We need a twin mini claw crane: two players side by side at one machine, for operators of arcades and unmanned shops in Korea. They own the machines, empty them and mend them, so anything that wears has to be changed on site with hand tools, and one spare should fit either side. We'd build 600 a year, for a factory cost of about US$450. It should look like a little toy house in pink and white, lit up.

Prizes are 30 to 60 mm across and up to 100 g. On each side the claw should cover at least 125 x 140 mm and cross that in 2 seconds or less. On busy days each side plays a game every 30 seconds. Put the controls 800 to 1,000 mm off the floor; they must take a player leaning on them with 200 N. No more than 650 mm wide, 520 deep, 1,800 high and 65 kg. One person rolls it, two lift it over a step. It runs indoors on 230 V, rated 150 W, and has to meet IEC 60335-2-82, including standing on a 10 degree slope.

Each side takes coins and won notes (68 mm wide). Operators stock coin acceptors with a 64 x 124 mm plate and M4 bolts at 52 x 108, and note acceptors with an 80 x 22 mouth and fixings at 104 x 50. Each side should hold 150 coins of 500 won. Wherever money or prizes are kept, they want a 19 mm keyed-alike cam lock plus an eye for their own padlock, 5 mm shackle. We have sheet metal, welding, powder coating, woodworking and a small machine shop in house. Moulders, foundries, platers, plastics fabricators, extruders and board assemblers are all within a day's drive.

---

**Two fields in 580 mm**

Width comes first. A field of 142 mm, which leaves some room over the 125 asked for, plus the trolley's own width and the running gear on both sides, needs about 290 mm per station. Two make 580 mm, inside the 650. I make the stations identical rather than mirrored, each with its prize hole at front left, so one spare gantry fits either side.

For the cabinet I compare 15 mm MDF with folded steel. MDF weighs about 11 kg/m²; 1.2 mm steel weighs 9.4 kg/m², can be earthed, and resists a screwdriver at the locks. Steel DC01 it is, cut by laser, folded, welded and powder coated. At 600 a year that needs no press tools, which the cost aim wouldn't carry. Windows, clear doors and divider are acrylic.

A player leaning on the controls sets the pedestal's depth. I measure from the cabinet's front face. The consoles reach 147 mm forward. With the pedestal flush with the cabinet, front castors trailing backwards would touch the floor 57.5 mm behind the face. Then 200 N x 0.2045 m = 41 N m tips it, against 50 kg x 9.81 x 0.0925 m = 45 N m, even with the weight in mid-cabinet. That is too close. I bring the pedestal 110 mm forward under a sloped shoulder. The tipping moment falls to 19 N m, against 75 N m with the weight 100 mm behind the face, before the steel plate on the pedestal's floor adds its share. Braked swivel castors go in front and rigid ones behind, where a swivel could trail forwards and shorten the base.

Each console hangs on four M4 bolts. If the upper pair takes the lean alone, each carries 200 x 147 / (2 x 72) = 204 N. The thin front sheet is the weak member, so a rib stands behind the right-hand bolts, and the prize chute's wall is near the left-hand ones.

**A bridge that rolls on its own weight**

Toothed belts and steppers would place the claw precisely, but the player steers by eye. They would also add tensioners, and crash hard at a lost step. I let grooved acetal wheels roll on 6 mm chromed rods and drive by friction. They slip at the stops, and each axis homes on a microswitch.

I estimate bridge, trolley and claw at 0.65, 0.55 and 0.28 kg. With friction of 0.2, the bridge can push 1.48 x 9.81 x 0.2 = 2.9 N. Reaching 105 mm/s in 0.1 s takes 1.6 N. The motor's 0.18 N m on a 10 mm tread radius could give 18 N, so the wheels slip long before it stalls. A round band links the wheels on each side, so all four drive. A keeper 1 mm under each rail stops the wheels climbing out of grooves 2 mm deep.

The bridge motor is a worm unit that reaches 25 mm in from the end plate; an inline gear motor would reach 54 mm in. At 100 rpm on a 20 mm tread it runs at 105 mm/s.

The trolley's 90 rpm motor sits between its axles and drives both through equal gears, at 94 mm/s. It can push 0.83 x 9.81 x 0.2 = 1.6 N and needs 0.8 N to start in 0.1 s. Its 0.25 N m could give 25 N. Each trolley rod carries about 4.6 N over 224 mm and sags 0.08 mm. Plastic plain bushes are enough at these loads.

Welding won't hold the rails' length exactly, so the rear rail ends take up to two 0.5 mm washers.

**One cord, one coil**

The winch is driven by the trolley's type of gear motor, so we buy one type for both. Claw and prize weigh 3.7 N; on a 10 mm winding radius that is 0.037 N m, against 0.25 N m rated. At the driver's current limit the motor pulls 33 N, which bends its 4 mm shaft to about 40 MPa. Open fingertips park about 130 mm above the play floor, and the cord gives 190 mm.

When the claw lands, a weighted lever on the cord drops and ends the descent. At the top, the claw lifts a sprung sleeve off its switch, so a broken wire reads as "claw up" and stops the winch. There is no brake: gear friction and the shorted motor hold the claw.

A motor and screw in the claw would grip harder but stay shut if power failed. I use a solenoid; the fingers open by their own weight. Its 10 mm stroke moves each tip 32 mm inwards. I estimate 16 N of pull at half stroke, so about 5 N over three tips, and 1.5 N of lift at friction 0.3. A 100 g prize needs 1 N. A 60 mm prize is gripped early in the stroke, where pull is lower, and there the margin disappears unless the tips hook under it. The housing is turned from free-cutting steel because it carries the flux. Collar and finger hub, with their thin radial lugs and forks, are investment cast in stainless steel.

Wheels and gears are moulded: 4,800 trolley wheels and 3,600 trolley gears a year pay for tools, and slides form the grooves.

**Prizes out, money in**

A won prize falls past four beams 26 mm apart. The lenses leave gaps of 18 mm, so a 30 mm prize can't slip through unseen. The flap's lower edge hangs 20 mm above the cabinet's underside, and a prize lying on the floor there would jam it. I sink a well 52 mm below the underside, into the pedestal, which leaves 72 mm for a 60 mm prize.

Coins drop into a locked drawer of about 440 cm³. At 60% packing, 150 coins need 275 cm³. Both note acceptors share the pedestal door, which puts their mouths only about 415 mm off the floor. That is low, but it keeps the console fronts free. Whether the 800 mm asked for the controls applies to them too is a question to the buyer, still open; if so, they must move up.

**Wiring, building and mending**

A 12 V, 150 W supply and one controller per station sit on a tray at the back. Harnesses climb a corner duct, loop in flexible conduit to bridge and trolley, and reach the claw by a coiled lead. Steel doors and the service panel have their own earth wires.

The pedestal is built first, with the steel plate on its floor, then light band and cabinet, windows and play floors. Complete gantries are lowered in from above, followed by ceiling, roof, consoles and the cabinet's doors. The tray slides in last, and the service panel closes the back. Claws and limit switches are reached through the clear doors, and the electronics from behind. Taking out a whole gantry means lifting off roof and ceiling, held by the same four screws. I accept that, as it keeps the front opening small.

**Against the brief**

- Look: met, with a tiled gable roof and two chimneys, in pink and white, lit by ten LED bars.
- Size: met in depth and height, 465 mm of 520 over console and eave, and 1,598 mm of 1,800. The cabinet is 580 mm wide, and with both front castors turned outwards their brake pedals span up to 646 mm. In line with the rear castors they would span 656 mm, 6 mm too much, so each front one sits 5 mm further in. The pedals' length is only drawn, so the width isn't shown yet: before release, the castor's data must confirm that they reach no more than 75 mm from the swivel.
- Mass: 56 to 63 kg estimated, with the 6 kg plate below; to be weighed. Hand pockets in the pedestal's sides serve the lift, at up to 63 / 2 = 32 kg each. They sit 520 mm up, below the centre of mass, so the lifters must steady the machine too; that, and rolling by one person, are to be tried.
- Controls: met, console tops at about 875 to 900 mm, within 800 to 1,000. Whether the note mouths at 415 mm count as controls is the buyer's open question.
- Field: met, 142 x 158 mm against 125 x 140. Crossing takes about 1.6 s by calculation; to be timed with the conduits' drag.
- Prizes: 30 to 60 mm pass the chute. Lifting 100 g is to be tested, above all with large smooth prizes. Bare steel tips would leave these only the friction of 0.3 reckoned above, so rubber sleeves 0.5 mm thick cover the tips; they will wear. Rubber drags on the play floor, and the tips dip 2.6 mm as they close, so the controller has the winch lift the claw 5 mm clear of it before the coil closes the fingers.
- A game every 30 s: the coil has 0.5 s of full power and about 3 s pulsed. At 80% average that is 2.9 s, just inside its 10% duty; its heating is to be tested.
- 200 N lean: stable by calculation; front sheet to be tested.
- 10 degree slope: to be tested. Without ballast the centre of mass would be about 0.8 m up, and would have to lie 89 to 124 mm behind the cabinet's face. At the 100 mm taken above, only 11 mm would be left towards the front. Opening the 3.3 kg pedestal door would take 3.3 x 240 / 50 = 16 mm, and the machine would tip. So a 6 kg steel plate, 420 x 182 x 10 mm, is screwed to the pedestal's floor, 200 mm behind the face. It brings the centre of mass down to 0.72 m and back to 111 mm, which leaves 22 mm even with the door open.
- 150 W: the 12 V peak is 2 x 4.9 + 2.5 = 12.3 A, or 148 W. The supply's losses come on top; mains draw to be metered. With 15% lost that is 174 W, but only for half a second. The rating counts the mean over a game, in which a 2.7 A coil takes 2.7 x 2.9 / 30 = 0.26 A. Even with all else at its peak throughout, that makes 2 x (4.9 - 2.7 + 0.26) + 2.5 = 7.4 A, or 105 W from the mains.
- Acceptors: met. The coin doors take the 64 x 124 mm plate on M4 bolts at 52 x 108, the pedestal door the 80 x 22 mm mouths on studs at 104 x 50, with a 74 mm throat for 68 mm notes. 150 coins: met by volume; how they heap under the slot is to be tested.
- Locks and padlocks: met on drawers, clear doors, pedestal door, coin doors and service panel. The drawers' coin slots lie behind the last two, so a cam lock alone won't do there. Each coin door has an eye next to one on the cabinet; the pair measures 9 + 2 = 11 mm across, and a 5 mm shackle passes through both 7 mm holes. The service panel has a slot, through which an eye on the cabinet's back stands out. The pedestal door's pivot pins go in through a 77 x 68 mm cut-out in the shoulder above it. Left open, it would put the notes within reach, so a steel cover closes it, with its nuts inside.
- On-site repair: partly met. One spare fits either side, and claws, their rubber sleeves, wheels and bands come off with hand tools, though the bridge's wheels need the gantry lifted out first. The riveted fingers and the gears pressed onto the motors have to be changed together with their claw or motor. Spare claws are supplied complete, but spare motors with gear and retaining ring loose, as a gear doesn't pass the hole in the motor's plate. Pressing it on with hand tools is to be tried.
- IEC 60335-2-82: missed. The only stop is the rear mains switch, so a gantry can run while its clear door is open. Each clear door needs a switch that stops its gantry. Its seat at the door frame, the way of its wires to the tray and the circuit that cuts the motors have still to be worked out. The rest is to be tested.
- Cost: not costed; parts and labour have to be priced against the US$450 before release. Untooled sheet metal, friction drive without encoders, shared motors and identical stations serve it.

The model that follows doesn't have the clear doors' switches yet. They must be in it before you release it for building.

design.py (build123d, millimetres) builds the pieces and their assembly, and ends with product, the parts list, where each made piece names the folder of its shop programs. Its other words: bodies: what moves as one, the first standing still; joins: how the copies of a body hold; joints: a tree, each at 0 in the pose drawn; stops: copies that meet at the end of a range; loops: pins that close a linkage; couples: gears, screws, belts and cables; followers: pushed along until they touch; springs: their two ends; cables: drawn only; order: each copy with the way it comes from, and how far; show: about six seconds of the product at work; carries: the load of its use; yearly: how many are made in a year; spec: the ratings, loads, sizes and flows of such a product; drives: what moves each axis; tools: tool points with their payload. Part 1 of 6:

FILE: design.py
"""Twin mini claw crane: a pedestal, a glazed cabinet with two gantries, and a gabled roof."""

import math

from build123d import *


# Sheet
SKIN = 1.2  # outer panels
PLATE = 1.5  # decks and brackets
HEAVY = 2.0  # what carries doors
COVER = 1.0  # polished covers
ROOF_T = 1.0  # roof and ceiling
BEND_R = 1.5
M2, M2_5, M3, M4, M6 = 2, 2.5, 3, 4, 6
CLEAR = {M2: 2.4, M2_5: 2.9, M3: 3.4, M4: 4.5, M6: 6.6}
PITCH = {M2: 0.4, M2_5: 0.45, M3: 0.5, M4: 0.7, M6: 1.0}
CLINCH = {M3: (4.2, 6.3, 1.5), M4: (5.4, 7.9, 2), M6: (8.7, 11, 4)}  # shank, body, height
RELIEF_D, RELIEF_W = 3, 1.1  # behind an M4 thread
STANDOFF_D = 4.2
NUT_HOLE = CLINCH[M3][0]
STUD_FLANGE, STUD_HOLE = 1, 5  # a weld stud's flange, and the hole that clears it
FLOAT = 0.3  # end float of what turns on a pin
GROMMET_HOLE = 16
CLIPS = {3.2: (7, 0.6), 4: (9, 0.7)}  # DIN 6799, by groove: outside, thickness

# The three sections
WIDTH, DEPTH = 580, 300
HALF = WIDTH / 2
INSIDE = HALF - SKIN
BACK = DEPTH - SKIN
GROUND_CLEAR = 62
PEDESTAL_H, BAND_H, CABINET_H = 583, 10, 745
STATION_PITCH = 290

# Pedestal
PEDESTAL_FRONT = -110
SHOULDER_Z, SHOULDER_TOP = 478, -14
SHOULDER_ANGLE = math.degrees(math.atan2(PEDESTAL_H - SHOULDER_Z, SHOULDER_TOP - PEDESTAL_FRONT))
READER_X, READER_UP, READER_LAP = (174, 251), (35, 103), 14  # opening in the shoulder, and its cover's overlap
POCKET_Y, POCKET_Z, POCKET_W, POCKET_H, POCKET_DEEP = 100, 458, 82, 30, 25
CASTOR_H, CASTOR_D, CASTOR_TRAIL, CASTOR_PLATE, CASTOR_HOLES, FIXED_CASTOR_H = 70, 50, 23, 60, 48, 69
FLOOR_Z, FLOOR_T = CASTOR_H - GROUND_CLEAR, 2.5
CASTORS = [(s * out, y) for out, y in ((250, -75.5), (255, 265.5)) for s in (-1, 1)]  # turned outwards, the front ones' pedals span 646
BALLAST_W, BALLAST_Y, BALLAST_T, BALLAST_SCREWS = 420, (109, 291), 10, [(x, y) for y in (130, 270) for x in (-180, 180)]  # 6 kg, against tipping forwards
BAND_W, BAND_PAD, SPACER_D = 11, 34, 12
SECTION_BOLTS = [(-130, 34), (265, 22), (-265, 278), (265, 278)]  # the first stands beside the left prize well
TOP_WINDOW, TOP_WINDOW_AT = (190, 105), (130, 212)  # the top is open under the cabinet's floor
DOWN_LEAD = (0, 100)  # cable way from cabinet to pedestal
NOTE_LEAD_D, WALL_CLAMP, DOOR_CLAMP = 3.5, (-20, 405), (170, 40)  # the banknote leads cross to their door beside its pivot

# Steel doors, their pivots and locks
DOOR_DEEP, DOOR_GAP, PIVOT_IN = 14, 1, 8
PIN_D, PIN_HOLE, PIN_HEAD, PIN_HEAD_H, PIN_GRIP, PIN_TAIL, PIN_GROOVE = 4, 4.2, 7, 1.5, 4.8, 2.2, 3.2  # the grip has room for four coats of powder and a welded lug's error
LOCK_D, LOCK_FLATS, LOCK_L, GLASS_LOCK_L = 19, 16, 16, 9.5
CAM_L, CAM_T, CAM_SQUARE = 35, 2, 6
STAPLE_T, STAPLE_H, STAPLE_L, LONG_STAPLE_T, LONG_STAPLE_L = 2, 22, 17, 2.5, 26.5
STAPLE_SLOT = (4.5, 26)
PED_DOOR_W, PED_DOOR_H, PED_DOOR_Z, PED_DOOR_AJAR = 484, 400, 226, 2.6
PED_LOCK_X, PED_STAPLE, PED_TOP_HOLES = -215, (-233, -122), [(-124, 7), (-38, 6), (-28, 9)]
NOTE_X, NOTE_Z, NOTE_MOUTH, NOTE_STUDS = (-66, 66), 128, (80, 22), (104, 50)  # banknote acceptors
NOTE_THROAT = 74  # for won notes, 68 wide

# Cabinet; x from the middle of a station
OPENING_W, SILL, LINTEL = 260, 320, 731
FRAME_Y = 11
FRAME_BACK = FRAME_Y + PLATE
FRAME_IN, FRAME_BAR = 119, 10
GLASS_Y, GLASS_T, GLASS_X = 3, 5, (-128, 120.5)
GLASS_HINGE, GLASS_HINGE_Z, HINGE_H, HINGE_SCREWS = (125, -1.5), (380, 673), 35, 26
HINGE_TAP = 7  # the hinges are screwed on from inside
GLASS_LOCK, GLASS_STAPLE = (-96, 528), (-112, 387)
BUMPERS = [(-124, 428), (-124, 622)]
VALANCE_Z, VALANCE_T, VALANCE_SCREWS = 691, 1, [(-114, 716), (114, 716)]
WINDOW_Y, WINDOW_Z, WINDOW_R, PANE_T, PANE_LAP = (45, 255), (313, 605), 8, 5, 13
WINDOW_STUD_Y, WINDOW_STUD_Z = (38, 262), (324, 414, 504, 594)
WINDOW_STUDS = [(y, z) for y in WINDOW_STUD_Y for z in WINDOW_STUD_Z]
MIRROR_W, MIRROR_Z, MIRROR_T = 232, (305, 605), 2
TOP_STRIP, TOP_STUDS = (200, 20), 160  # over the upper edges of windows and mirrors
WINDOW_TOP_STUDS = [((DEPTH + s * TOP_STUDS) / 2, WINDOW_Z[1] + TOP_STRIP[1] / 2) for s in (-1, 1)]
MIRROR_STUDS = [(s * TOP_STUDS / 2, MIRROR_Z[1] - TOP_STRIP[1] / 2) for s in (-1, 1)]
DIVIDER_T, DIVIDER_IN, DIVIDER_SCREW_Y, DIVIDER_SCREW_Z = 4, 4.5, 19, (340, 700)
DECK_Z = 297
PLAY_Z = DECK_Z + PLATE
PLAY_W, PLAY_Y = 236, (14, 286)
PLAY_SCREWS = [(111, 24), (111, 279), (-111, 279), (-111, 125)]
DECK_WINDOW = (-104, 104, 28, 272)
HOLE_X, HOLE_Y = -26, 110  # far edges of the prize hole
FENCE_T, FENCE_H, FENCE_FOOT, FENCE_LIP, FENCE_SCREW_Z = 3, 60, PLATE + BEND_R, 18, 12
FENCE_SCREWS_X, FENCE_SCREWS_Y = (-105, -60), (36, 78)
KNOB_X, KNOB_Y, KNOB_Z, KNOB_D, KNOB_H = -86, 50, 44, 12, 4  # thumb screws, with which the operator clamps on a taller guard
CHUTE_X = (-126, -6)
CHUTE_BACK, WELL_Y, WELL_DEEP = 132, 19, 52  # the chute ends in a well under the floor: the flap swings over prizes 70 high
TAB_X, TAB_W, TAB_PLAY = (-200, 200), 20, 0.1  # floor and deck key into the back, and the chutes into the floor, for welding
SENSOR_AT, SENSOR, BEAMS, BEAM_PITCH, LENS_D, SENSOR_STUDS = (-66, 250), (104, 20, 14), 4, 26, 8, [(-30, 16), (30, 16)]  # no prize passes between the beams
OUTLET_X, OUTLET_Z, OUTLET_R = (-120, -12), (26, 135), 8
FLAP_PIVOT, FLAP_OFF, FLAP_L, FLAP_GAP = (5.2, 150), 5, 130, 1.1
HEM_R, HEM_L, HEM_ANGLE = 0.6, 8, 170  # the flap's lower edge
COIN_X, COIN_Z, COIN_W, COIN_H = 77, 193, 82, 168
COIN_SWING = 50.7  # until the acceptor's plate meets the opening's edge
COIN_LOCK_Z, ACCEPTOR_Z = 66, -14  # from the middle of the coin door
COIN_EYES, COIN_EYE_Z = (37, 46), 60  # one on the door and one beside it: the padlock's shackle passes through both
ACCEPTOR, ACCEPTOR_CUT, ACCEPTOR_BOLTS, ACCEPTOR_LAMP = (64, 124), (40, 102), (52, 108), (-18, 0)
DRAWER_FRONT_X, DRAWER_FRONT_Z = (12, 119), (13, 87)
DRAWER_X, DRAWER_Z, DRAWER_L, DRAWER_PLAY = (44, 114), (19, 80), 110, 1
DRAWER_LOCK, DRAWER_STAPLE, DRAWER_OUT = (74, 62), (26, 50), (0, 28)
DUCT_X, DUCT_Y, DUCT_TOP = (-138.5, -120), 281, 582
DUCT_HOLE, DUCT_HOLE_AT, DUCT_HOLE_R = (16, 13), (-130, 290), 3
HARNESS_D, CLAMP_AT, CLAMP_T, CLAMP_REACH = 6, (-122, 591), 1.2, 11  # the harness and its P-clip
ROOF_LUG_X, ROOF_SCREW_Y, ROOF_LAP = 70, 24, 32
SERVICE_X, SERVICE_Z, SERVICE_LAP = (-255, 205), (30, 265), 16
SERVICE_SCREWS, SERVICE_LOCK, SERVICE_STAPLE = [(-240, 274), (190, 274)], (-25, 233), (213, 150)
HOOK_X, HOOK_Z, HOOK_DEEP, HOOK_DROP = (-249, 199), 46, 12, 7  # the service panel hangs on the opening's sill
VENT_Z, VENT_D, VENT_PITCH, VENTS = (80, 215), 4.5, 8, (14, 5)  # too small for a coin or a finger
INLET_AT, INLET_CUT, INLET_SCREWS, EARTH_AT = (252, 70), (27.5, 47.5), 40, (252, 130)  # IEC 60320 C14
TAG_D, TAG_T = 9, 0.8
FLOOR_BOND, PEDESTAL_BOND, DOOR_BOND, COIN_BOND, PANEL_BOND = (-18, 120), (0, 220), (205, 150), (-30, -40), (-20, 150)  # earth studs
TRAY_X, TRAY_Y, TRAY_Z = (-245, 195), (135, 290), 10
TRAY_SCREWS = [(x, y) for y in (143, 282) for x in (-237, -25, 187)]
BOARD, BOARD_T, BOARD_HOLES, BOARD_LIFT = (120, 100), 1.6, (112, 92), 8
BOARD_PLUGS = {"supply": (49, 28), "gantry": (-18, 41), "sensor": (22, 41), "console": (-26, -41), "coin": (14, -41), "notes": (32, -41), "set-up": (46, -22)}
PLUG_PITCH, CONSOLE_PINS = 2.5, 14  # JST XH
BOARDS_AT = [(-170, 215), (-42, 215)]
SUPPLY_AT, SUPPLY, SUPPLY_HOLES = (105, 225), (159, 97, 30), (117, 77)
TERMINALS, TERMINAL_PITCH, TERMINAL_Z = 7, 9.5, (8, 20)
INLET_BODY, BOOT_L, BOOT_T, BOOT_NECK = (INLET_CUT[0] - 0.5, INLET_CUT[1] - 0.5, 24), 38, 1.2, 7
BOOT_TIE_AT, BOOT_TIE_W, BOOT_TIE_T, BOOT_TIE_BITE = 12, 3.6, 1.2, 0.2  # a cable tie clamps the boot on the inlet
LIGHT_BOX_AT, LIGHT_BOX_HOLES = (90, 155), 70
LED_L, LED_Y, ROOF_LEAD = 200, (42, 170), (-268, 252)
BAND_LED_W, BAND_LED_X, BAND_LED_IN = 5, 125, BAND_W + 3  # side-emitting bars, their lit edge half a millimetre from the band

# Console
CONSOLE_X, CONSOLE_DEEP, CONSOLE_Z, CONSOLE_H, CONSOLE_R, CONSOLE_SLOPE = (-145, 34), 147, 153, 89, 24, 9
CONSOLE_TOP_T = 3
CONSOLE_BOLTS = [(x, z) for z in (18, 72) for x in (-135, 24)]
CONSOLE_LEAD = (8, 45)
RIB_X, RIB_LOW, RIB_DEEP = 30, 135, 20  # behind the console's bolts
SETUP_AT, SETUP_D, SETUP_PUSH = (30, 262), 7, 1.5  # the operator's button, behind the coin door
TOP_SCREWS = [(-137, -11), (26, -11), (-133, -136), (22, -136)]
STICK_AT, STICK_HOLE, STICK_SCREWS, STICK_DROP, STICK_PIVOT, STICK_LEAN = (-105, -77), 24, 50, 6, -12, 9
BUTTON_AT, BUTTON_D, BUTTON_PUSH = (-27, -112), 28, 2
LCD_AT, LCD_VIEW, LCD_HOLES, LCD_DROP = (-27, -46), (70, 39), (88, 65), 10
SPEAKER_AT, SPEAKER_HOLES = (-45, -45), 33

# Roof
FASCIA_H, EAVE, EAVE_H, RIDGE_H = 70, 17, 78, 188
ROOF_PITCH = math.degrees(math.atan2(RIDGE_H - EAVE_H, DEPTH / 2 + EAVE))
TILES, TILE_GAP, TILE_TOP, TILE_L, SCALLOP, TILE_STUDS = 7, 0.5, 1.5, 197, 20, (-35, -160)
TILE_PITCH = WIDTH / TILES
TILE_X = [(k - (TILES - 1) / 2) * TILE_PITCH for k in range(TILES)]
PANE_W, PANE_BAR, PANE_Z = 38, 8, (33, 74, 83)  # gable windows
CHIMNEY, CHIMNEY_R, CHIMNEY_Y, CHIMNEY_TOP = 45, 2, 55, 198
CHIMNEY_VENT = (5, 28)  # across, below the top
HOOD_TOP, HOOD_RIM, HOOD_H = 51, 75, 24
CHIMNEY_FOOT = RIDGE_H - (DEPTH / 2 - CHIMNEY_Y) * math.tan(math.radians(ROOF_PITCH)) + SKIN / math.cos(math.radians(ROOF_PITCH))
CHIMNEY_L = CHIMNEY_TOP - SKIN - CHIMNEY_FOOT

# Rails and bridge; y and z from the middle between the trolley's rods
ROD_D, RAIL_X, RAIL_Z, RAIL_TAP = 6, 125, 640, 9
RAIL_SHIM, CRADLE_D = 0.5, 7.2  # none, one or two washers take up what welding leaves; the cradles only catch the rails, and the screw holes set the gauge
RAIL_L = BACK - FRAME_BACK - RAIL_SHIM
BRACKET_X, BRACKET_Z, ROLLER_IN, ROLLER_D, ROLLER_L, ROLLER_FLOOR = 118.5, (-22, 8), 10, 18, 13, 2
RAIL_UP = 29
ROD_Y, PLATE_X = 25, 112
PLATE_OUT = PLATE_X + PLATE
PLATE_Y, PLATE_LOW, PLATE_TOP, MOTOR_PLATE_TOP = (-36, 54), -20, 62, 69.5
ROD_THREAD = 8
BRIDGE_Y = FRAME_BACK + ROLLER_IN + ROLLER_D / 2 - PLATE_Y[0]
BRIDGE_TRAVEL = BACK - ROLLER_IN - ROLLER_D / 2 - PLATE_Y[1] - BRIDGE_Y
WHEEL_D, TREAD_D, WHEEL_W, BRIDGE_WHEEL_W, GROOVE_W = 24, 20, 9, 12.5, 6.1
BAND_AT, BAND_D, BAND_GROOVE = 10.2, 2, 2.5
TREAD_SAG = 0.03  # weight alone presses the wheels onto their rods, and flattens them less than this
AXLE_UP = (TREAD_D + ROD_D) / 2 - TREAD_SAG
WHEEL_X = RAIL_X - WHEEL_W / 2
SHAFT_Y, IDLER_Y, SHAFT_Z = -21, 40, RAIL_UP + AXLE_UP
SHAFT_D, AXLE_D, FLAT_DEEP, SHAFT_PLAY, SHAFT_TAIL, SHAFT_GROOVE = 6, 4, 0.5, 0.1, 2.5, 4
BUSHES = {AXLE_D: (5.5, 9.5, 0.75), SHAFT_D: (8, 12, 1)}  # seat, flange, flange's thickness
BUSH_L, END_PLAY = 4, 0.1
MODULE, TEETH, GEAR_W, GEAR_HUB, BACKLASH, HUB_PRESS = 0.8, 30, 4.5, 2.5, 0.25, 0.08
PUSH_RINGS, PUSH_RING_H = {AXLE_D: 11.5, SHAFT_D: 15.3}, 1.3  # they keep the hubs on the motors' shafts
CENTRES = MODULE * TEETH
BRIDGE_MESH, TROLLEY_MESH = 22, 12  # slope of the lines of centres
BRIDGE_MOTOR = (SHAFT_Y + CENTRES * math.cos(math.radians(BRIDGE_MESH)), SHAFT_Z + CENTRES * math.sin(math.radians(BRIDGE_MESH)))
WORM_HOLES = [(a, b) for a in (-8, 25) for b in (-9, 9)]
GEAR_X = WHEEL_X - GEAR_W
SHAFT_END = WHEEL_X + BRIDGE_WHEEL_W + SHAFT_TAIL
COLLAR_D, COLLAR_W, STUB_D = 24, 6, 10
KEEPER_Y, KEEPER_Z = (18, 29), 15
KEEPER_ENDS = (SHAFT_Y + 5, IDLER_Y - 6)  # they reach from wheel to wheel, so that neither can lift out of its groove
HOUSING_X, HOUSING_LOW, HOUSING_FOOT, HOUSING_SCREWS = -82, 33, -104, [(-101, -24), (-101, 44)]  # the bridge motor's cover
BRIDGE_PLUG = (6, 2)

# Limit switches, 20 x 10 with a lever
SWITCH_T, SWITCH_HOLES, SWITCH_HINGE, SWITCH_LEVER = 6.4, 9.5, (-8.6, 7.6), 16
SWITCH_FREE, SWITCH_DOWN, SWITCH_LEAST = 12.5, 3.4, 2  # the lever's slope
SWITCH_PRESSED = 8.7  # the lever's tip over the holes, at the axis's stop; it switches at 9.1 and ends at 8.3
SWITCH_SET, SWITCH_PLATE_T = 0.9, 2  # each is set so far either way in its slots, and clamped to a tapped plate
Y_SWITCH_Z, Y_SWITCH_IN = 19, 8.25
TOP_LEVER, TOP_LEVER_TIP = 27, 3.6  # the top switch's long lever, and how near to the cord it ends

# Trolley; x from its middle
PARKED = (-64, -68)
AXLE_X = CENTRES * math.cos(math.radians(TROLLEY_MESH))
TROLLEY_MOTOR_Z = AXLE_UP + CENTRES * math.sin(math.radians(TROLLEY_MESH))
BASE_Z, BASE_X, BASE_Y, BASE_LEG_Y, BASE_LOW, BUFFER_X = -4, 37, (-26, 52), 18, -50, 41
TROLLEY_TRAVEL = PLATE_X - BUFFER_X
CARRIAGE_X, CARRIAGE_Y, CARRIAGE_TOP = 31, (-12.5, 19.5), 31
CHASSIS_SCREWS = [(-20, 8), (20, 8)]
AXLE_END = ROD_Y + WHEEL_W / 2 + 2
AXLE_GEAR_Y = WHEEL_W / 2 - ROD_Y
COVER_Y, COVER_Z, COVER_BEVEL, COVER_SCREWS = -32, (-62, -6), 5, [(-18, -17), (-18, -42)]
MOTOR_D, MOTOR_L, MOTOR_BOSS, MOTOR_PCD = 22, 53.7, 12, 17
X_SWITCH_Y = 41

# Winch, behind the trolley's cover
WINCH_Y, WINCH_X, WINCH_LOW = -1, 35, -59
CORD_Y, CORD_D, CORD_DROP = -7, 0.8, 190
# Spool, roller and pulley fill the room between the winch plate and the cord guard to within half the cord, so that a slack cord stays on them.
POST_D, POST_L, POST_BORE, CORD_GAP = 5, 11, 5.1, 0.4
GUARD_Y = WINCH_Y - POST_L
SPOOL_AT, SPOOL_D, SPOOL_FLANGE, SPOOL_W, SPOOL_CHEEK, SPOOL_BORE, SPOOL_SCREW, KNOT_HOLE, KNOT_R = (-23, -22), 19.2, 24, 8, 1, AXLE_D + 0.02, 6, 3.5, 6
SPOOL_Y = GUARD_Y + CORD_GAP + SPOOL_W
PULLEY_AT, PULLEY_D, PULLEY_ROOT, PULLEY_W = (-5, -16), 12, 9.2, POST_L - 2 * FLOAT
PULLEY_GROOVE, VEE_W, VEE_FLOOR = WINCH_Y - FLOAT - CORD_Y, 5.6, 1
KEEP_ANGLE = 10  # a second post stands at the pulley's rim and keeps the cord in its groove
LEVER_AT, LEVER_ARM, LEVER_TAIL, LEVER_H, LEVER_FOOT, LEVER_SWING = (-21, -38.5), 9.5, 13, 7, 6.5, 12
LEVER_Y = WINCH_Y - DOOR_GAP
LEVER_GRIP = 2 * PLATE + DOOR_GAP + FLOAT
GUIDE_D, GUIDE_ROOT, GUIDE_L, GUIDE_HEAD, GUIDE_HEAD_H, GUIDE_FLOAT = 10, 7.6, 8, 6.5, 1, 0.15
GUIDE_GROOVE = LEVER_Y - PLATE - GUIDE_FLOAT - CORD_Y
SLACK_SWITCH = (-24, LEVER_AT[1] - LEVER_FOOT - SWITCH_PRESSED)
# The sleeve's spring holds the top switch down. The rising claw lifts the sleeve, which lets the switch go after 1.3 of its 6 mm;
# the winch runs on for less than 2 and parks the claw on the spring, 3 short of the stop. A broken wire reads as claw up.
SLEEVE_D, SLEEVE_HEAD, SLEEVE_HEAD_H, SLEEVE_TOP, SLEEVE_L, SLEEVE_LIFT, SLEEVE_PARK = 6, 11.6, 1.5, -31, 34, 6, 3
SLEEVE_BORE, SLEEVE_MOUTH, MOUTH_ANGLE = 2.5, 4.2, 60
DISC_D, DISC_T, DISC_BORE, DISC_PRESS, DISC_SEAT, DISC_HUB = 18, 2.5, 5, 0.03, 6, 8.2
HEAD_REST = SLEEVE_TOP - SLEEVE_HEAD_H - SLEEVE_PARK
EAR_TOP, EAR_SPAN, EAR_W, EAR_SCREW = HEAD_REST - 1.5, 14, 11, 9
SLEEVE_SHOULDER = EAR_TOP - EAR_SPAN + SKIN + SLEEVE_PARK - SLEEVE_TOP
SPRING_D, SPRING_WIRE, SPRING_FREE = 10, 0.6, 20
SPRING_L = EAR_TOP - EAR_SPAN - (SLEEVE_TOP - SLEEVE_L + DISC_T)
DISC_H = DISC_T + SPRING_L - (SLEEVE_LIFT - SLEEVE_PARK)
TOP_SWITCH = (TOP_LEVER_TIP + TOP_LEVER + SWITCH_HINGE[0], HEAD_REST - SWITCH_PRESSED - (TOP_LEVER - SWITCH_LEVER) * math.sin(math.radians(SWITCH_DOWN)))
TOP_SLOPE = math.degrees(math.asin(math.sin(math.radians(SWITCH_DOWN)) + SLEEVE_PARK / TOP_LEVER))
TROLLEY_PLUG, WINCH_LEAD, WINCH_LEAD_D, LEAD_X = (18, -55), (27, -18), 8, 28.3

# Claw; z from the top of its cap, r from its axis
CLAW_TWIST = (-120, -90)
CLAW_D, CLAW_BORE, CLAW_L, CLAW_FLOOR = 28, 24, 61, 4
NOSE_D, NOSE_L = 14, 2  # it holds the stem's bush and stops the hub
STEM_BUSH_BORE, STEM_BUSH_D, STEM_BUSH_LEAD = 10, 11, 0.3  # plastic plain bush 10 x 11 x 6: it keeps the stem off the steel that carries the flux
SPIGOT_D, RING_BORE, STEM_PLAY = CLAW_BORE - 0.1, CLAW_D + 0.1, 0.2
CAP_H, CAP_SPIGOT, CAP_SCREW_Z, KNOT_D, KNOT_DEEP, CORD_HOLE = 5, 8, -9, 12, 8, 1.5
CAP_SCREWS, LEAD_HOLE, LEAD_Z, LEAD_ANGLE = (150, 330), 4, -18.5, 60
LEAD_SLOT = 3  # the coil goes in wired, its lead sliding down this slot
COIL_D, COIL_WIRE, COIL_Y, COIL_X, COIL_LOW = 11, 2.8, -44, (-20, 22), -128  # the coiled lead, from the trolley's middle
# With 1,800 ampere-turns the solenoid pulls 10 N when open, 16 N at half stroke and 20 N when shut; 7.5 N close the claw where it stands on its fingertips.
# It has full power for half a second, and is then pulsed. The plunger rests on nylon, clear of the steel floor, and stops short of the pole, so that neither holds it.
POLE_T, CORE_D, POLE_L, STEM_D, STEM_THREAD, STROKE, SEAT_H, POLE_GAP = 2.5, 12, 17, STEM_BUSH_BORE - SHAFT_PLAY, 13, 10, 4, 1
CONE_D, CONE_TIP, CONE_ANGLE = 11, 4, 38
CONE_L = (CONE_D - CONE_TIP) / 2 / math.tan(math.radians(CONE_ANGLE / 2))
POLE_TOP, PLUNGER_Z = -CAP_H - CAP_SPIGOT, CLAW_FLOOR - CLAW_L + SEAT_H
CORE_L = POLE_TOP - POLE_L - POLE_GAP - STROKE - PLUNGER_Z
PLUNGER_L = CORE_L + CONE_L
STEM_L = SEAT_H + CLAW_FLOOR + NOSE_L + STROKE
RING_D, RING_TOP, RING_H, LUG_T, LUG_H = 32, -23, 18, 1.8, 8
PAD_R, PAD_W, PAD_H = 17, 7, 10  # for the collar's set screw
HUB_D, HUB_H, FORK_W, FORK_GAP = 12, 8, 5, 2
HUB_TOP = PLUNGER_Z - STEM_L
FINGERS, FINGER_T, LINK_T, LINK_W, RIVET_D, RIVET_HOLE = 3, 1.5, 0.8, 6, 2, 2.2
LINK_TOP, KNEE, ROOT = (22, -30), (22, -65), (12, HUB_TOP - HUB_H / 2)
FINGER_BELLY, FINGER_TIP, FINGER_W, TIP_RUBBER = (44, -92), (39, -116), 2.4, 0.5

# Prizes: x, y, layer and turn of each lattice cube, by station
CUBE = 32
PRIZES = {
    "Blue": [[(-77, 140, 0, 8)], [(54, 56, 1, 0), (20, 232, 0, 0)]],
    "Orange": [[(33, 100, 1, 0)], [(20, 124, 0, 0), (54, 196, 0, 0), (54, 160, 1, 0)]],
    "Purple": [[(29, 96, 0, 4)], [(20, 40, 0, 0), (54, 88, 0, 0)]],
    "Black": [[(46, 56, 0, 0)], [(90, 100, 0, 0), (54, 124, 0, 0), (90, 244, 0, 0)]],
    "Red": [[(66, 176, 0, -6), (96, 66, 0, 0)], [(20, 76, 0, 0), (-26, 150, 0, 20), (54, 232, 0, 0)]],
    "Yellow": [[(98, 136, 0, 0)], [(88, 136, 1, 0), (54, 196, 1, 0), (90, 172, 0, 0), (54, 232, 1, 0)]],
    "Green": [[(24, 183, 0, 0)], [(20, 160, 1, 0), (20, 196, 0, 0), (54, 160, 0, 0), (90, 136, 0, 0)]],
    "White": [[(-28, 176, 0, 35)], [(-22, 196, 0, 0), (20, 160, 0, 0)]],
    "Pink": [[(-73, 196, 0, -15)], [(54, 52, 0, 0), (90, 50, 0, 0), (90, 208, 0, 0)]],
}

CUT = Mode.SUBTRACT
ON_FLOOR = (Align.CENTER, Align.CENTER, Align.MIN)
HANGING = (Align.CENTER, Align.CENTER, Align.MAX)


def level(z):
    """Sketch plane x, y; it looks up."""
    return Plane.XY.offset(z)


def front(y):
    """Sketch plane x, z; it looks to the front."""
    return Plane.XZ.offset(-y)


def side(x):
    """Sketch plane y, z; it looks to the right."""
    return Plane.YZ.offset(x)


def grid(centre, pitch):
    """The four corners of a hole pattern."""
    across, along = pitch if isinstance(pitch, tuple) else (pitch, pitch)
    return [(centre[0] + i * across / 2, centre[1] + j * along / 2) for j in (-1, 1) for i in (-1, 1)]


def polar(centre, radius, degrees):
    return (centre[0] + radius * math.cos(math.radians(degrees)), centre[1] + radius * math.sin(math.radians(degrees)))


def both_stations(spots):
    return [(x + s * STATION_PITCH / 2, other) for s in (-1, 1) for x, other in spots]


def rect(x0, x1, y0, y1, r=0, mode=Mode.ADD):
    """A rectangle between its edges, in the open sketch."""
    with Locations(((x0 + x1) / 2, (y0 + y1) / 2)):
        if r:
            RectangleRounded(abs(x1 - x0), abs(y1 - y0), r, mode=mode)
        else:
            Rectangle(abs(x1 - x0), abs(y1 - y0), mode=mode)


def circles(spots, d, mode=Mode.ADD):
    with Locations(*spots):
        Circle(d / 2, mode=mode)


def outline(corners, mode=Mode.ADD):
    """A polygon in the open sketch; a corner's third number is its radius."""
    points = [Vector(*c[:2]) for c in corners]
    area = sum(a.cross(b).Z for a, b in zip(points, points[1:] + points[:1]))
    face = Face(Wire.make_polygon(points if area > 0 else points[::-1]))
    for corner, point in zip(corners, points):
        if len(corner) == 3:
            face = face.fillet_2d(corner[2], [face.vertices().sort_by_distance(point)[0]])
    add(face, mode=mode)


def strip(plane, corners, t, r=BEND_R):
    """The section of a folded sheet on a plane: the metal lies to the left of the line through the corners."""
    points = [Vector(*c) for c in corners]
    ways = [(b - a).normalized() for a, b in zip(points, points[1:])]
    lefts = [Vector(-w.Y, w.X) for w in ways]
    edges, ends = [], []
    for shift in (0, t):
        first = here = points[0] + lefts[0] * shift
        for k, corner in enumerate(points[1:-1]):
            hand = 1 if ways[k].cross(ways[k + 1]).Z > 0 else -1
            radius = r + t if hand > 0 else r
            centre = corner - ways[k] * radius * math.tan(math.radians(ways[k].get_angle(ways[k + 1])) / 2) + lefts[k] * hand * radius
            arc = [centre + n * (shift - hand * radius) for n in (lefts[k], (lefts[k] + lefts[k + 1]).normalized(), lefts[k + 1])]
            edges += [Edge.make_line(here, arc[0]), Edge.make_three_point_arc(*arc)]
            here = arc[2]
        last = points[-1] + lefts[-1] * shift
        edges.append(Edge.make_line(here, last))
        ends.append((first, last))
    face = Face(Wire(edges + [Edge.make_line(a, b) for a, b in zip(*ends)]))
    return plane * (face if face.normal_at().Z > 0 else -face)


def tray(plane, w, h, deep, t):
    """Two crossing sections, each with half its length, of a tray whose outer face lies on the plane and whose flanges go behind it."""
    sections = []
    for span, length, way in ((w, h, plane.x_dir), (h, w, plane.y_dir)):
        across = Plane(plane.origin, x_dir=way, z_dir=way.cross(plane.z_dir))
        sections.append((strip(across, [(span / 2, -deep), (span / 2, 0), (-span / 2, 0), (-span / 2, -deep)], t), length / 2 - BEND_R - t))
    return sections


def turned(corners):
    """Half a section, as radius and height, to revolve about z."""
    with BuildSketch(Plane.XZ) as section:
        outline(corners)
    return section.sketch


def lock_hole(at, degrees=0, mode=Mode.ADD):
    """The seat of a 19 mm cam lock, with its two flats."""
    with BuildSketch(mode=Mode.PRIVATE) as seat:
        Circle(LOCK_D / 2 + 0.1)
        Rectangle(2 * LOCK_D, LOCK_FLATS + 0.2, mode=Mode.INTERSECT)
    add(Pos(*at) * Rot(Z=degrees) * seat.sketch, mode=mode)


def staple_slot(at, mode=Mode.ADD):
    with Locations(at):
        RectangleRounded(*STAPLE_SLOT, 1, mode=mode)


def well_openings(play):
    """What the two prize wells pass through, in the open sketch."""
    with Locations(*both_stations([(0, 0)])):
        rect(CHUTE_X[0] - SKIN - play, CHUTE_X[1] + SKIN + play, WELL_Y - play, CHUTE_BACK + SKIN + play)


def back_tabs():
    for x in TAB_X:
        rect(x - TAB_W / 2, x + TAB_W / 2, BACK - 1, DEPTH)


def switch_slots(spots, degrees=0):
    with Locations(*spots):
        SlotCenterToCenter(2 * SWITCH_SET, M2 + 0.2, rotation=degrees)


def d_bore(d, flat=True):
    """The section of a bore that takes a shaft with one flat, which looks to +x."""
    with BuildSketch() as bore:
        Circle(d / 2 if flat else d / 2 + 0.1)
        if flat:
            rect(d / 2 - FLAT_DEEP, d, -d, d, mode=CUT)
    return bore.sketch


# ---------------------------------------------------------------- pedestal

SHOULDER = Plane((0, PEDESTAL_FRONT, SHOULDER_Z)).rotated((SHOULDER_ANGLE, 0, 0))
READER_STUDS = grid((sum(READER_X) / 2, sum(READER_UP) / 2), (READER_X[1] - READER_X[0] + READER_LAP, READER_UP[1] - READER_UP[0] + READER_LAP))
PEDESTAL_OUTLINE = [(BACK, PEDESTAL_H), (SHOULDER_TOP, PEDESTAL_H), (PEDESTAL_FRONT, SHOULDER_Z), (PEDESTAL_FRONT, 0)]


def make_pedestal_body():
    with BuildPart() as body:
        extrude(strip(level(0), [(HALF, PEDESTAL_FRONT), (HALF, DEPTH), (-HALF, DEPTH), (-HALF, PEDESTAL_FRONT)], SKIN), PEDESTAL_H)
        with BuildSketch(side(0)):
            outline([(DEPTH + 1, PEDESTAL_H), *[(*c, BEND_R + SKIN) for c in PEDESTAL_OUTLINE[1:3]], (PEDESTAL_FRONT, 0), (DEPTH + 1, 0)])
            with Locations((POCKET_Y, POCKET_Z)):
                Rectangle(POCKET_W, POCKET_H, mode=CUT)
        extrude(amount=WIDTH, both=True, mode=Mode.INTERSECT)
    return body.part


def make_pedestal_front():
    with BuildPart() as panel:
        extrude(strip(side(0), PEDESTAL_OUTLINE, SKIN), INSIDE, both=True)
        fillet(panel.edges().filter_by(Axis.Z).group_by(Axis.Y)[-1], 2)
        with BuildSketch(front(PEDESTAL_FRONT)):
            with Locations((0, PED_DOOR_Z)):
                Rectangle(PED_DOOR_W + 2 * DOOR_GAP, PED_DOOR_H + 2 * DOOR_GAP)
        extrude(amount=-SKIN, mode=CUT)
        with BuildSketch(SHOULDER):
            rect(*READER_X, *READER_UP, 1)
            circles(READER_STUDS, CLEAR[M3])
        extrude(amount=-SKIN, mode=CUT)
        with BuildSketch(level(PEDESTAL_H)):
            circles(SECTION_BOLTS, CLEAR[M6])
            circles([DOWN_LEAD], GROMMET_HOLE)
            well_openings(1)
            with Locations(*[(s * TOP_WINDOW_AT[0], TOP_WINDOW_AT[1]) for s in (-1, 1)]):
                RectangleRounded(*TOP_WINDOW, 10)
        extrude(amount=-SKIN, mode=CUT)
    return panel.part


def make_pedestal_floor():
    with BuildPart() as floor:
        with BuildSketch(level(FLOOR_Z)):
            rect(-INSIDE, INSIDE, PEDESTAL_FRONT + SKIN, BACK, 2)
            circles([spot for castor in CASTORS for spot in grid(castor, CASTOR_HOLES)], CLINCH[M6][0], CUT)
            circles(BALLAST_SCREWS, CLEAR[M6], CUT)
        extrude(amount=FLOOR_T)
    return floor.part


def make_ballast_plate():
    with BuildPart() as plate:  # tapped, and screwed on from below
        with BuildSketch():
            rect(-BALLAST_W / 2, BALLAST_W / 2, *BALLAST_Y, 5)
            circles(BALLAST_SCREWS, M6, CUT)
        extrude(amount=BALLAST_T)
    return plate.part


def make_reader_cover():
    with BuildPart() as cover:  # it lies on the shoulder, with its nuts inside
        with BuildSketch():
            rect(READER_X[0] - READER_LAP, READER_X[1] + READER_LAP, READER_UP[0] - READER_LAP, READER_UP[1] + READER_LAP, 3)
            circles(READER_STUDS, M3, CUT)
        extrude(amount=SKIN)
    return cover.part


def make_castor_shim():
    with BuildPart() as shim:  # it makes up the fixed castor's height
        with BuildSketch():
            RectangleRounded(CASTOR_PLATE, CASTOR_PLATE, 5)
            circles(grid((0, 0), CASTOR_HOLES), CLEAR[M6], CUT)
        extrude(amount=FIXED_CASTOR_H - CASTOR_H)
    return shim.part


def make_hand_pocket():
    with BuildPart() as pocket:
        for section, half in tray(level(POCKET_DEEP), POCKET_W + 2 * SKIN, POCKET_H + 2 * SKIN, POCKET_DEEP, SKIN):
            extrude(section, half, both=True)
    return pocket.part


def make_pedestal_door():
    with BuildPart() as door:
        for section, half in tray(front(0), PED_DOOR_W, PED_DOOR_H, DOOR_DEEP, SKIN):
            extrude(section, half, both=True)
        with BuildSketch(front(0)):
            lock_hole((PED_LOCK_X, 0))
            staple_slot(PED_STAPLE)
            with Locations(*[(x, NOTE_Z) for x in NOTE_X]):
                RectangleRounded(NOTE_MOUTH[0] + 1, NOTE_MOUTH[1] + 1, 1)
                circles(grid((0, 0), NOTE_STUDS), M3)
        extrude(amount=-SKIN, mode=CUT)
        with Locations((PED_DOOR_W / 2 - PIVOT_IN, PIVOT_IN)):
            Cylinder(PIN_HOLE / 2, PED_DOOR_H, mode=CUT)
        with BuildSketch(level(PED_DOOR_H / 2)):
            circles(PED_TOP_HOLES, PIN_HOLE)
        extrude(amount=-SKIN, mode=CUT)
    return door.part


def door_stop(length, lip, deep=DOOR_DEEP):
    """An angle behind a door's edge: the door shuts on its lip, and the lock's cam bears behind it."""
    with BuildPart() as angle:
        extrude(strip(level(0), [(lip, deep + PLATE), (-PLATE, deep + PLATE), (-PLATE, SKIN)], PLATE), length / 2, both=True)
    return angle.part


def make_door_post():
    return door_stop(PED_DOOR_H - 40, 17)


def make_coin_door_stop():
    return door_stop(COIN_W - 12, 8)


def make_panel_keeper():
    return door_stop(40, 8, DOOR_DEEP - SKIN)


def make_pivot_lug():
    with BuildPart() as lug:
        extrude(strip(side(0), [(SKIN - PIVOT_IN, 14), (SKIN - PIVOT_IN, 0), (7, 0)], HEAVY), 8, both=True)
        fillet(lug.edges().filter_by(Axis.Z).group_by(Axis.Y)[-1], 3)
        Hole(PIN_HOLE / 2)
    return lug.part


def staple(length, t=STAPLE_T):
    """A padlock's eye; it stands on y = 0 and looks to the front."""
    with BuildPart() as eye:
        with BuildSketch(side(-t / 2)):
            outline([(0, -STAPLE_H / 2), (0, STAPLE_H / 2), (-length, STAPLE_H / 2, 9), (-length, -STAPLE_H / 2, 9)])
            with Locations((6.5 - length, 0)):
                SlotOverall(12, 7, rotation=90, mode=CUT)
        extrude(amount=t)
    return eye.part


def make_staple():
    return staple(STAPLE_L)


def make_drawer_staple():
    with BuildPart() as eye:
        extrude(strip(level(0), [(14, SKIN + STAPLE_T), (-STAPLE_T / 2, SKIN + STAPLE_T), (-STAPLE_T / 2, 0)], STAPLE_T, 1), STAPLE_H / 2, both=True)  # its foot
        add(staple(STAPLE_L))
    return eye.part


def make_long_staple():
    return staple(LONG_STAPLE_L, LONG_STAPLE_T)


def make_light_band():
    with BuildPart() as band:
        with BuildSketch():
            rect(-HALF, HALF, 0, DEPTH, BEND_R + SKIN)
            rect(BAND_W - HALF, HALF - BAND_W, BAND_W, DEPTH - BAND_W, 3, CUT)
            with Locations(*SECTION_BOLTS[1:]):
                RectangleRounded(BAND_PAD + 6, BAND_PAD, 4)
                Circle((SPACER_D + 1) / 2, mode=CUT)
        extrude(amount=BAND_H)
    return band.part


# ---------------------------------------------------------------- cabinet

WALL_H = CABINET_H - ROOF_T
ROOF_SCREWS = both_stations([(ROOF_LUG_X, ROOF_SCREW_Y), (-ROOF_LUG_X, DEPTH - ROOF_SCREW_Y)])


def make_cabinet_shell():
    with BuildPart() as shell:
        extrude(strip(level(0), [(-HALF, DEPTH), (-HALF, 0), (HALF, 0), (HALF, DEPTH)], SKIN), WALL_H)
        with BuildSketch(front(0)), Locations(*both_stations([(0, 0)])):
            rect(-OPENING_W / 2, OPENING_W / 2, SILL, LINTEL)
            rect(*OUTLET_X, *OUTLET_Z, OUTLET_R)
            with Locations((COIN_X, COIN_Z)):
                Rectangle(COIN_W + 2 * DOOR_GAP, COIN_H + 2 * DOOR_GAP)
            rect(DRAWER_X[0] - DRAWER_PLAY, DRAWER_X[1] + DRAWER_PLAY, DRAWER_Z[0] - DRAWER_PLAY, DRAWER_Z[1] + DRAWER_PLAY)
            staple_slot(DRAWER_STAPLE)
            circles([(x, CONSOLE_Z + z) for x, z in CONSOLE_BOLTS], CLINCH[M4][0])
            circles([(CONSOLE_LEAD[0], CONSOLE_Z + CONSOLE_LEAD[1])], GROMMET_HOLE)
        extrude(amount=-SKIN, mode=CUT)
        with BuildSketch(side(0)):
            rect(*WINDOW_Y, *WINDOW_Z, WINDOW_R)
            circles(WINDOW_STUDS + WINDOW_TOP_STUDS, M3)
        extrude(amount=HALF, both=True, mode=CUT)
    return shell.part


def make_cabinet_back():
    with BuildPart() as back:
        with BuildSketch(front(DEPTH)):
            rect(-INSIDE, INSIDE, 0, WALL_H)
            rect(*SERVICE_X, *SERVICE_Z, 5, CUT)
            circles(SERVICE_SCREWS, CLINCH[M4][0], CUT)
            circles([EARTH_AT], M4, CUT)
            circles(both_stations(MIRROR_STUDS), M3, CUT)
            with Locations(*[(x, z + PLATE / 2) for x in TAB_X for z in (0, DECK_Z)]):
                Rectangle(TAB_W + 2 * TAB_PLAY, PLATE + 2 * TAB_PLAY, mode=CUT)
            circles(both_stations([(-RAIL_X, RAIL_Z), (RAIL_X, RAIL_Z)]), CLEAR[M3], CUT)
            with Locations(INLET_AT):
                Rectangle(*INLET_CUT, mode=CUT)
                circles([(-INLET_SCREWS / 2, 0), (INLET_SCREWS / 2, 0)], CLEAR[M3], CUT)
        extrude(amount=SKIN)
    return back.part


def make_service_panel():
    with BuildPart() as panel:
        with BuildSketch(front(0)):
            rect(SERVICE_X[0] - SERVICE_LAP, SERVICE_X[1] + SERVICE_LAP, SERVICE_Z[0] - SERVICE_LAP, SERVICE_Z[1] + SERVICE_LAP, 5)
            circles(SERVICE_SCREWS, CLEAR[M4], CUT)
            lock_hole(SERVICE_LOCK, mode=CUT)
            with Locations((SERVICE_STAPLE[0], SERVICE_STAPLE[1] - (HOOK_DROP + 1) / 2)):  # long enough to lift the panel off its hooks
                RectangleRounded(STAPLE_SLOT[0], STAPLE_SLOT[1] + HOOK_DROP + 1, 1, mode=CUT)
            with Locations(*[(x, HOOK_Z) for x in HOOK_X]):
                Rectangle(HEAVY + 2 * TAB_PLAY, TAB_W + 2 * TAB_PLAY, mode=CUT)
            with Locations(*[(SUPPLY_AT[0], z) for z in VENT_Z]), GridLocations(VENT_PITCH, VENT_PITCH, *VENTS):
                Circle(VENT_D / 2, mode=CUT)
        extrude(amount=-SKIN)
    return panel.part


def make_panel_hook():
    """Its tab is welded into the service panel, whose inner face lies at y = 0."""
    sill, low, high, throat = SERVICE_Z[0], HOOK_Z - TAB_W / 2, HOOK_Z + TAB_W / 2, SKIN + 0.5
    with BuildPart() as hook:
        with BuildSketch(side(-HEAVY / 2)):
            outline([(0, sill), (0, low), (SKIN, low), (SKIN, high), (0, high), (0, high + 4), (-HOOK_DEEP, high + 4, 5), (-HOOK_DEEP, sill - HOOK_DROP, 3),
                     (-throat - 2, sill - HOOK_DROP), (-throat, sill - HOOK_DROP / 2), (-throat, sill)])
        extrude(amount=HEAVY)
    return hook.part


def make_cabinet_floor():
    with BuildPart() as floor:
        with BuildSketch():
            rect(-INSIDE, INSIDE, SKIN, BACK, 2)
            circles(SECTION_BOLTS, CLINCH[M6][0], CUT)
            circles(TRAY_SCREWS, STANDOFF_D, CUT)
            circles([DOWN_LEAD], GROMMET_HOLE, CUT)
            back_tabs()
        extrude(amount=PLATE)
        with BuildSketch():
            well_openings(TAB_PLAY)
        extrude(amount=PLATE, mode=CUT)
    return floor.part


def make_deck():
    with BuildPart() as deck:
        with BuildSketch():
            rect(-INSIDE, INSIDE, SKIN, BACK, 2)
            back_tabs()
            with Locations(*both_stations([(0, 0)])):
                rect(*DECK_WINDOW, 6, CUT)
                rect(*CHUTE_X, PLAY_Y[0], HOLE_Y, 2, CUT)
                with Locations(DUCT_HOLE_AT):
                    RectangleRounded(*DUCT_HOLE, DUCT_HOLE_R, mode=CUT)
                circles(PLAY_SCREWS, NUT_HOLE, CUT)
        extrude(amount=PLATE)
    return deck.part


def make_door_frame():
    head = LINTEL - FRAME_BAR
    tab_x, (tab_low, tab_high) = GLASS_STAPLE[0] + 9, (GLASS_STAPLE[1] - 14, GLASS_STAPLE[1] + 14)
    with BuildPart() as frame:
        plane = Plane((0, FRAME_BACK, (SILL + LINTEL) / 2), x_dir=(1, 0, 0), z_dir=(0, 1, 0))
        for section, half in tray(plane, OPENING_W + 2 * PLATE, LINTEL - SILL + 2 * PLATE, FRAME_BACK - SKIN, PLATE):
            extrude(section, half, both=True)
        with BuildSketch(front(FRAME_BACK)):
            outline([(-FRAME_IN, SILL + FRAME_BAR), (FRAME_IN, SILL + FRAME_BAR), (FRAME_IN, head), (-FRAME_IN, head),
                     (-FRAME_IN, tab_high, 2), (tab_x, tab_high, 4), (tab_x, tab_low, 4), (-FRAME_IN, tab_low, 2)])
            with Locations(*[(x + math.copysign(4, x), z + 4) for x, z in VALANCE_SCREWS]):
                RectangleRounded(18, 18, 4, mode=CUT)
            circles(VALANCE_SCREWS, NUT_HOLE)
            circles([(GLASS_HINGE[0], z + s * HINGE_SCREWS / 2) for z in GLASS_HINGE_Z for s in (-1, 1)], CLEAR[M3])
            circles([(-RAIL_X, RAIL_Z), (RAIL_X, RAIL_Z)], CLEAR[M3])
        extrude(amount=PLATE, mode=CUT)
    return frame.part


def make_clear_door():
    with BuildPart() as door:
        with BuildSketch(front(0)):
            rect(*GLASS_X, SILL + 2, LINTEL - 2, 2)
            lock_hole(GLASS_LOCK, 90, CUT)
            staple_slot(GLASS_STAPLE, CUT)
        extrude(amount=-GLASS_T)
    return door.part


def make_valance():
    with BuildPart() as valance:
        with BuildSketch(front(0)):
            rect(GLASS_X[0], GLASS_X[1], VALANCE_Z, LINTEL - 2)
            circles(VALANCE_SCREWS, CLEAR[M3], CUT)
        extrude(amount=VALANCE_T)
    return valance.part


def make_side_window():
    with BuildPart() as pane:
        with BuildSketch(side(0)):
            rect(WINDOW_STUD_Y[0] - 10, WINDOW_STUD_Y[1] + 10, WINDOW_Z[0] - PANE_LAP, WINDOW_Z[1] + TOP_STRIP[1], 3)
            circles(WINDOW_STUDS + WINDOW_TOP_STUDS, CLEAR[M4], CUT)
        extrude(amount=PANE_T)
    return pane.part


def make_window_strip():
    with BuildPart() as bar:
        with BuildSketch(side(0)):
            rect(-PANE_LAP / 2, PANE_LAP / 2, WINDOW_Z[0] - PANE_LAP, WINDOW_Z[1] + PANE_LAP, 2)
            circles([(0, z) for z in WINDOW_STUD_Z], CLEAR[M3], CUT)
            with Locations(*[(0, (low + high) / 2) for low, high in zip(WINDOW_STUD_Z, WINDOW_STUD_Z[1:])]), GridLocations(0, 40, 1, 2):
                SlotOverall(28, 3.5, rotation=90, mode=CUT)
        extrude(amount=SKIN)
    return bar.part


def make_top_strip():
    with BuildPart() as bar:
        with BuildSketch():
            RectangleRounded(*TOP_STRIP, 2)
            circles([(-TOP_STUDS / 2, 0), (TOP_STUDS / 2, 0)], CLEAR[M3], CUT)
        extrude(amount=COVER)
    return bar.part


def make_mirror():
    with BuildPart() as sheet:
        with BuildSketch(front(0)):
            rect(-MIRROR_W / 2, MIRROR_W / 2, *MIRROR_Z, 2)
            circles(MIRROR_STUDS, CLEAR[M4], CUT)
        extrude(amount=MIRROR_T)
    return sheet.part


def make_divider():
    with BuildPart() as pane:
        with BuildSketch(side(-DIVIDER_T / 2)):
            rect(DIVIDER_IN, DEPTH - DIVIDER_IN, PLAY_Z, WALL_H - 1, 2)
            circles([(y, z) for y in (DIVIDER_SCREW_Y, DEPTH - DIVIDER_SCREW_Y) for z in DIVIDER_SCREW_Z], 4.2, CUT)
        extrude(amount=DIVIDER_T)
    return pane.part


def make_divider_post():
    half = (DIVIDER_SCREW_Z[1] - DIVIDER_SCREW_Z[0]) / 2
    outer = DIVIDER_T / 2 + PLATE
    with BuildPart() as post:
        extrude(strip(level(0), [(-10, SKIN), (outer, SKIN), (outer, DIVIDER_SCREW_Y + 6)], PLATE), half + 20, both=True)
        with BuildSketch(side(outer)):
            circles([(DIVIDER_SCREW_Y, -half), (DIVIDER_SCREW_Y, half)], NUT_HOLE)
        extrude(amount=-PLATE, mode=CUT)
    return post.part


def make_cable_duct():
    with BuildPart() as duct:  # an angle that closes off the corner
        extrude(strip(level(0), [(DUCT_X[0], DUCT_Y), (DUCT_X[1], DUCT_Y), (DUCT_X[1], BACK)], SKIN), DUCT_TOP - PLAY_Z)
    return duct.part


def make_roof_lug():
    with BuildPart() as lug:
        extrude(strip(side(0), [(ROOF_LAP, 0), (SKIN, 0), (SKIN, -10.5)], PLATE), 15, both=True)
        with Locations((0, ROOF_SCREW_Y)):
            Cylinder(CLEAR[M4] / 2, PLATE, align=HANGING, mode=CUT)
    return lug.part


def make_ceiling():
    with BuildPart() as ceiling:
        with BuildSketch():
            outline([(-HALF, 0, BEND_R + SKIN), (HALF, 0, BEND_R + SKIN), (HALF, DEPTH), (-HALF, DEPTH)])
            circles(ROOF_SCREWS, CLEAR[M4], CUT)
            circles([ROOF_LEAD], GROMMET_HOLE, CUT)
        extrude(amount=ROOF_T)
    return ceiling.part


def make_play_floor():
    edge, zone = PLAY_W / 2, BEND_R + PLATE
    with BuildPart() as floor:
        with BuildSketch():
            outline([(HOLE_X + zone, PLAY_Y[0]), (edge, PLAY_Y[0], 2), (edge, PLAY_Y[1], 2), (-edge, PLAY_Y[1], 2), (-edge, HOLE_Y + zone), (HOLE_X + zone, HOLE_Y + zone)])
            circles(PLAY_SCREWS, CLEAR[M3], CUT)
        extrude(amount=PLATE)
        extrude(strip(side(-edge), [(HOLE_Y, FENCE_LIP), (HOLE_Y, 0), (HOLE_Y + 2 * zone, 0)], PLATE), FENCE_SCREWS_X[1] + 10 + edge)
        extrude(strip(front(FENCE_SCREWS_Y[1] + 10), [(HOLE_X, FENCE_LIP), (HOLE_X, 0), (HOLE_X + 2 * zone, 0)], PLATE), FENCE_SCREWS_Y[1] - FENCE_SCREWS_Y[0] + 20)
        with BuildSketch(front(HOLE_Y)):
            circles([(x, FENCE_SCREW_Z) for x in FENCE_SCREWS_X], NUT_HOLE)
        extrude(amount=-PLATE, mode=CUT)
        with BuildSketch(side(HOLE_X)):
            circles([(y, FENCE_SCREW_Z) for y in FENCE_SCREWS_Y], NUT_HOLE)
        extrude(amount=PLATE, mode=CUT)
    return floor.part

def make_fence():
    x, y, z = HOLE_X + PLATE, HOLE_Y + PLATE, FENCE_SCREW_Z - FENCE_FOOT
    with BuildPart() as fence:
        extrude(strip(level(0), [(-PLAY_W / 2, y), (x, y), (x, PLAY_Y[0]), (PLAY_W / 2, PLAY_Y[0])], FENCE_T, 4), FENCE_H)
        with BuildSketch(front(y)):
            circles([(at, z) for at in FENCE_SCREWS_X] + [(KNOB_X, KNOB_Z - FENCE_FOOT)], CLEAR[M3])
        extrude(amount=-FENCE_T, mode=CUT)
        with BuildSketch(side(x)):
            circles([(at, z) for at in FENCE_SCREWS_Y] + [(KNOB_Y, KNOB_Z - FENCE_FOOT)], CLEAR[M3])
        extrude(amount=FENCE_T, mode=CUT)
    return fence.part


def make_chute():
    left, right, back, foot = CHUTE_X[0] - SKIN, CHUTE_X[1] + SKIN, CHUTE_BACK + SKIN, -WELL_DEEP - SKIN
    with BuildPart() as chute:
        extrude(strip(level(foot), [(right, SKIN), (right, back), (left, back), (left, SKIN)], SKIN), DECK_Z - foot)
        with BuildSketch(side(left)):
            circles([FLAP_PIVOT], PIN_HOLE)
            rect(0, WELL_Y, foot, PLATE)
        extrude(amount=right - left, mode=CUT)
        with BuildSketch(front(back)), Locations(SENSOR_AT):
            circles(SENSOR_STUDS, M3)
            with GridLocations(BEAM_PITCH, 0, BEAMS, 1):
                Circle(LENS_D / 2 + 0.5)
        extrude(amount=SKIN, mode=CUT)
    return chute.part


def make_well_floor():
    foot = -WELL_DEEP - SKIN
    with BuildPart() as floor:
        extrude(strip(side(CHUTE_X[0]), [(WELL_Y, PLATE), (WELL_Y, foot), (CHUTE_BACK, foot)], SKIN), CHUTE_X[1] - CHUTE_X[0])
        fillet(floor.edges().filter_by(Axis.Z).group_by(Axis.Y)[-1], 2)
    return floor.part


def make_prize_flap():
    half, ear, eye, back = (CHUTE_X[1] - CHUTE_X[0]) / 2 - FLAP_GAP, 10, 3.8, FLAP_OFF + SKIN
    with BuildPart() as flap:
        extrude(strip(level(-ear), [(half, -eye), (half, back), (-half, back), (-half, -eye)], SKIN), ear + eye)
        with BuildSketch(side(0)):
            outline([(back, eye), (back, -ear), (0.8 - eye, -ear, 3), (-eye, eye, 3.6)])
            Circle(PIN_HOLE / 2, mode=CUT)
        extrude(amount=half, both=True, mode=Mode.INTERSECT)
        setback = (HEM_R + SKIN) * math.tan(math.radians(HEM_ANGLE / 2))
        fold = (FLAP_OFF, HEM_R + SKIN - FLAP_L - setback)
        extrude(strip(side(0), [(FLAP_OFF, 0), fold, polar(fold, setback + HEM_L, HEM_ANGLE - 90)], SKIN, HEM_R), half - BEND_R - SKIN, both=True)
    return flap.part
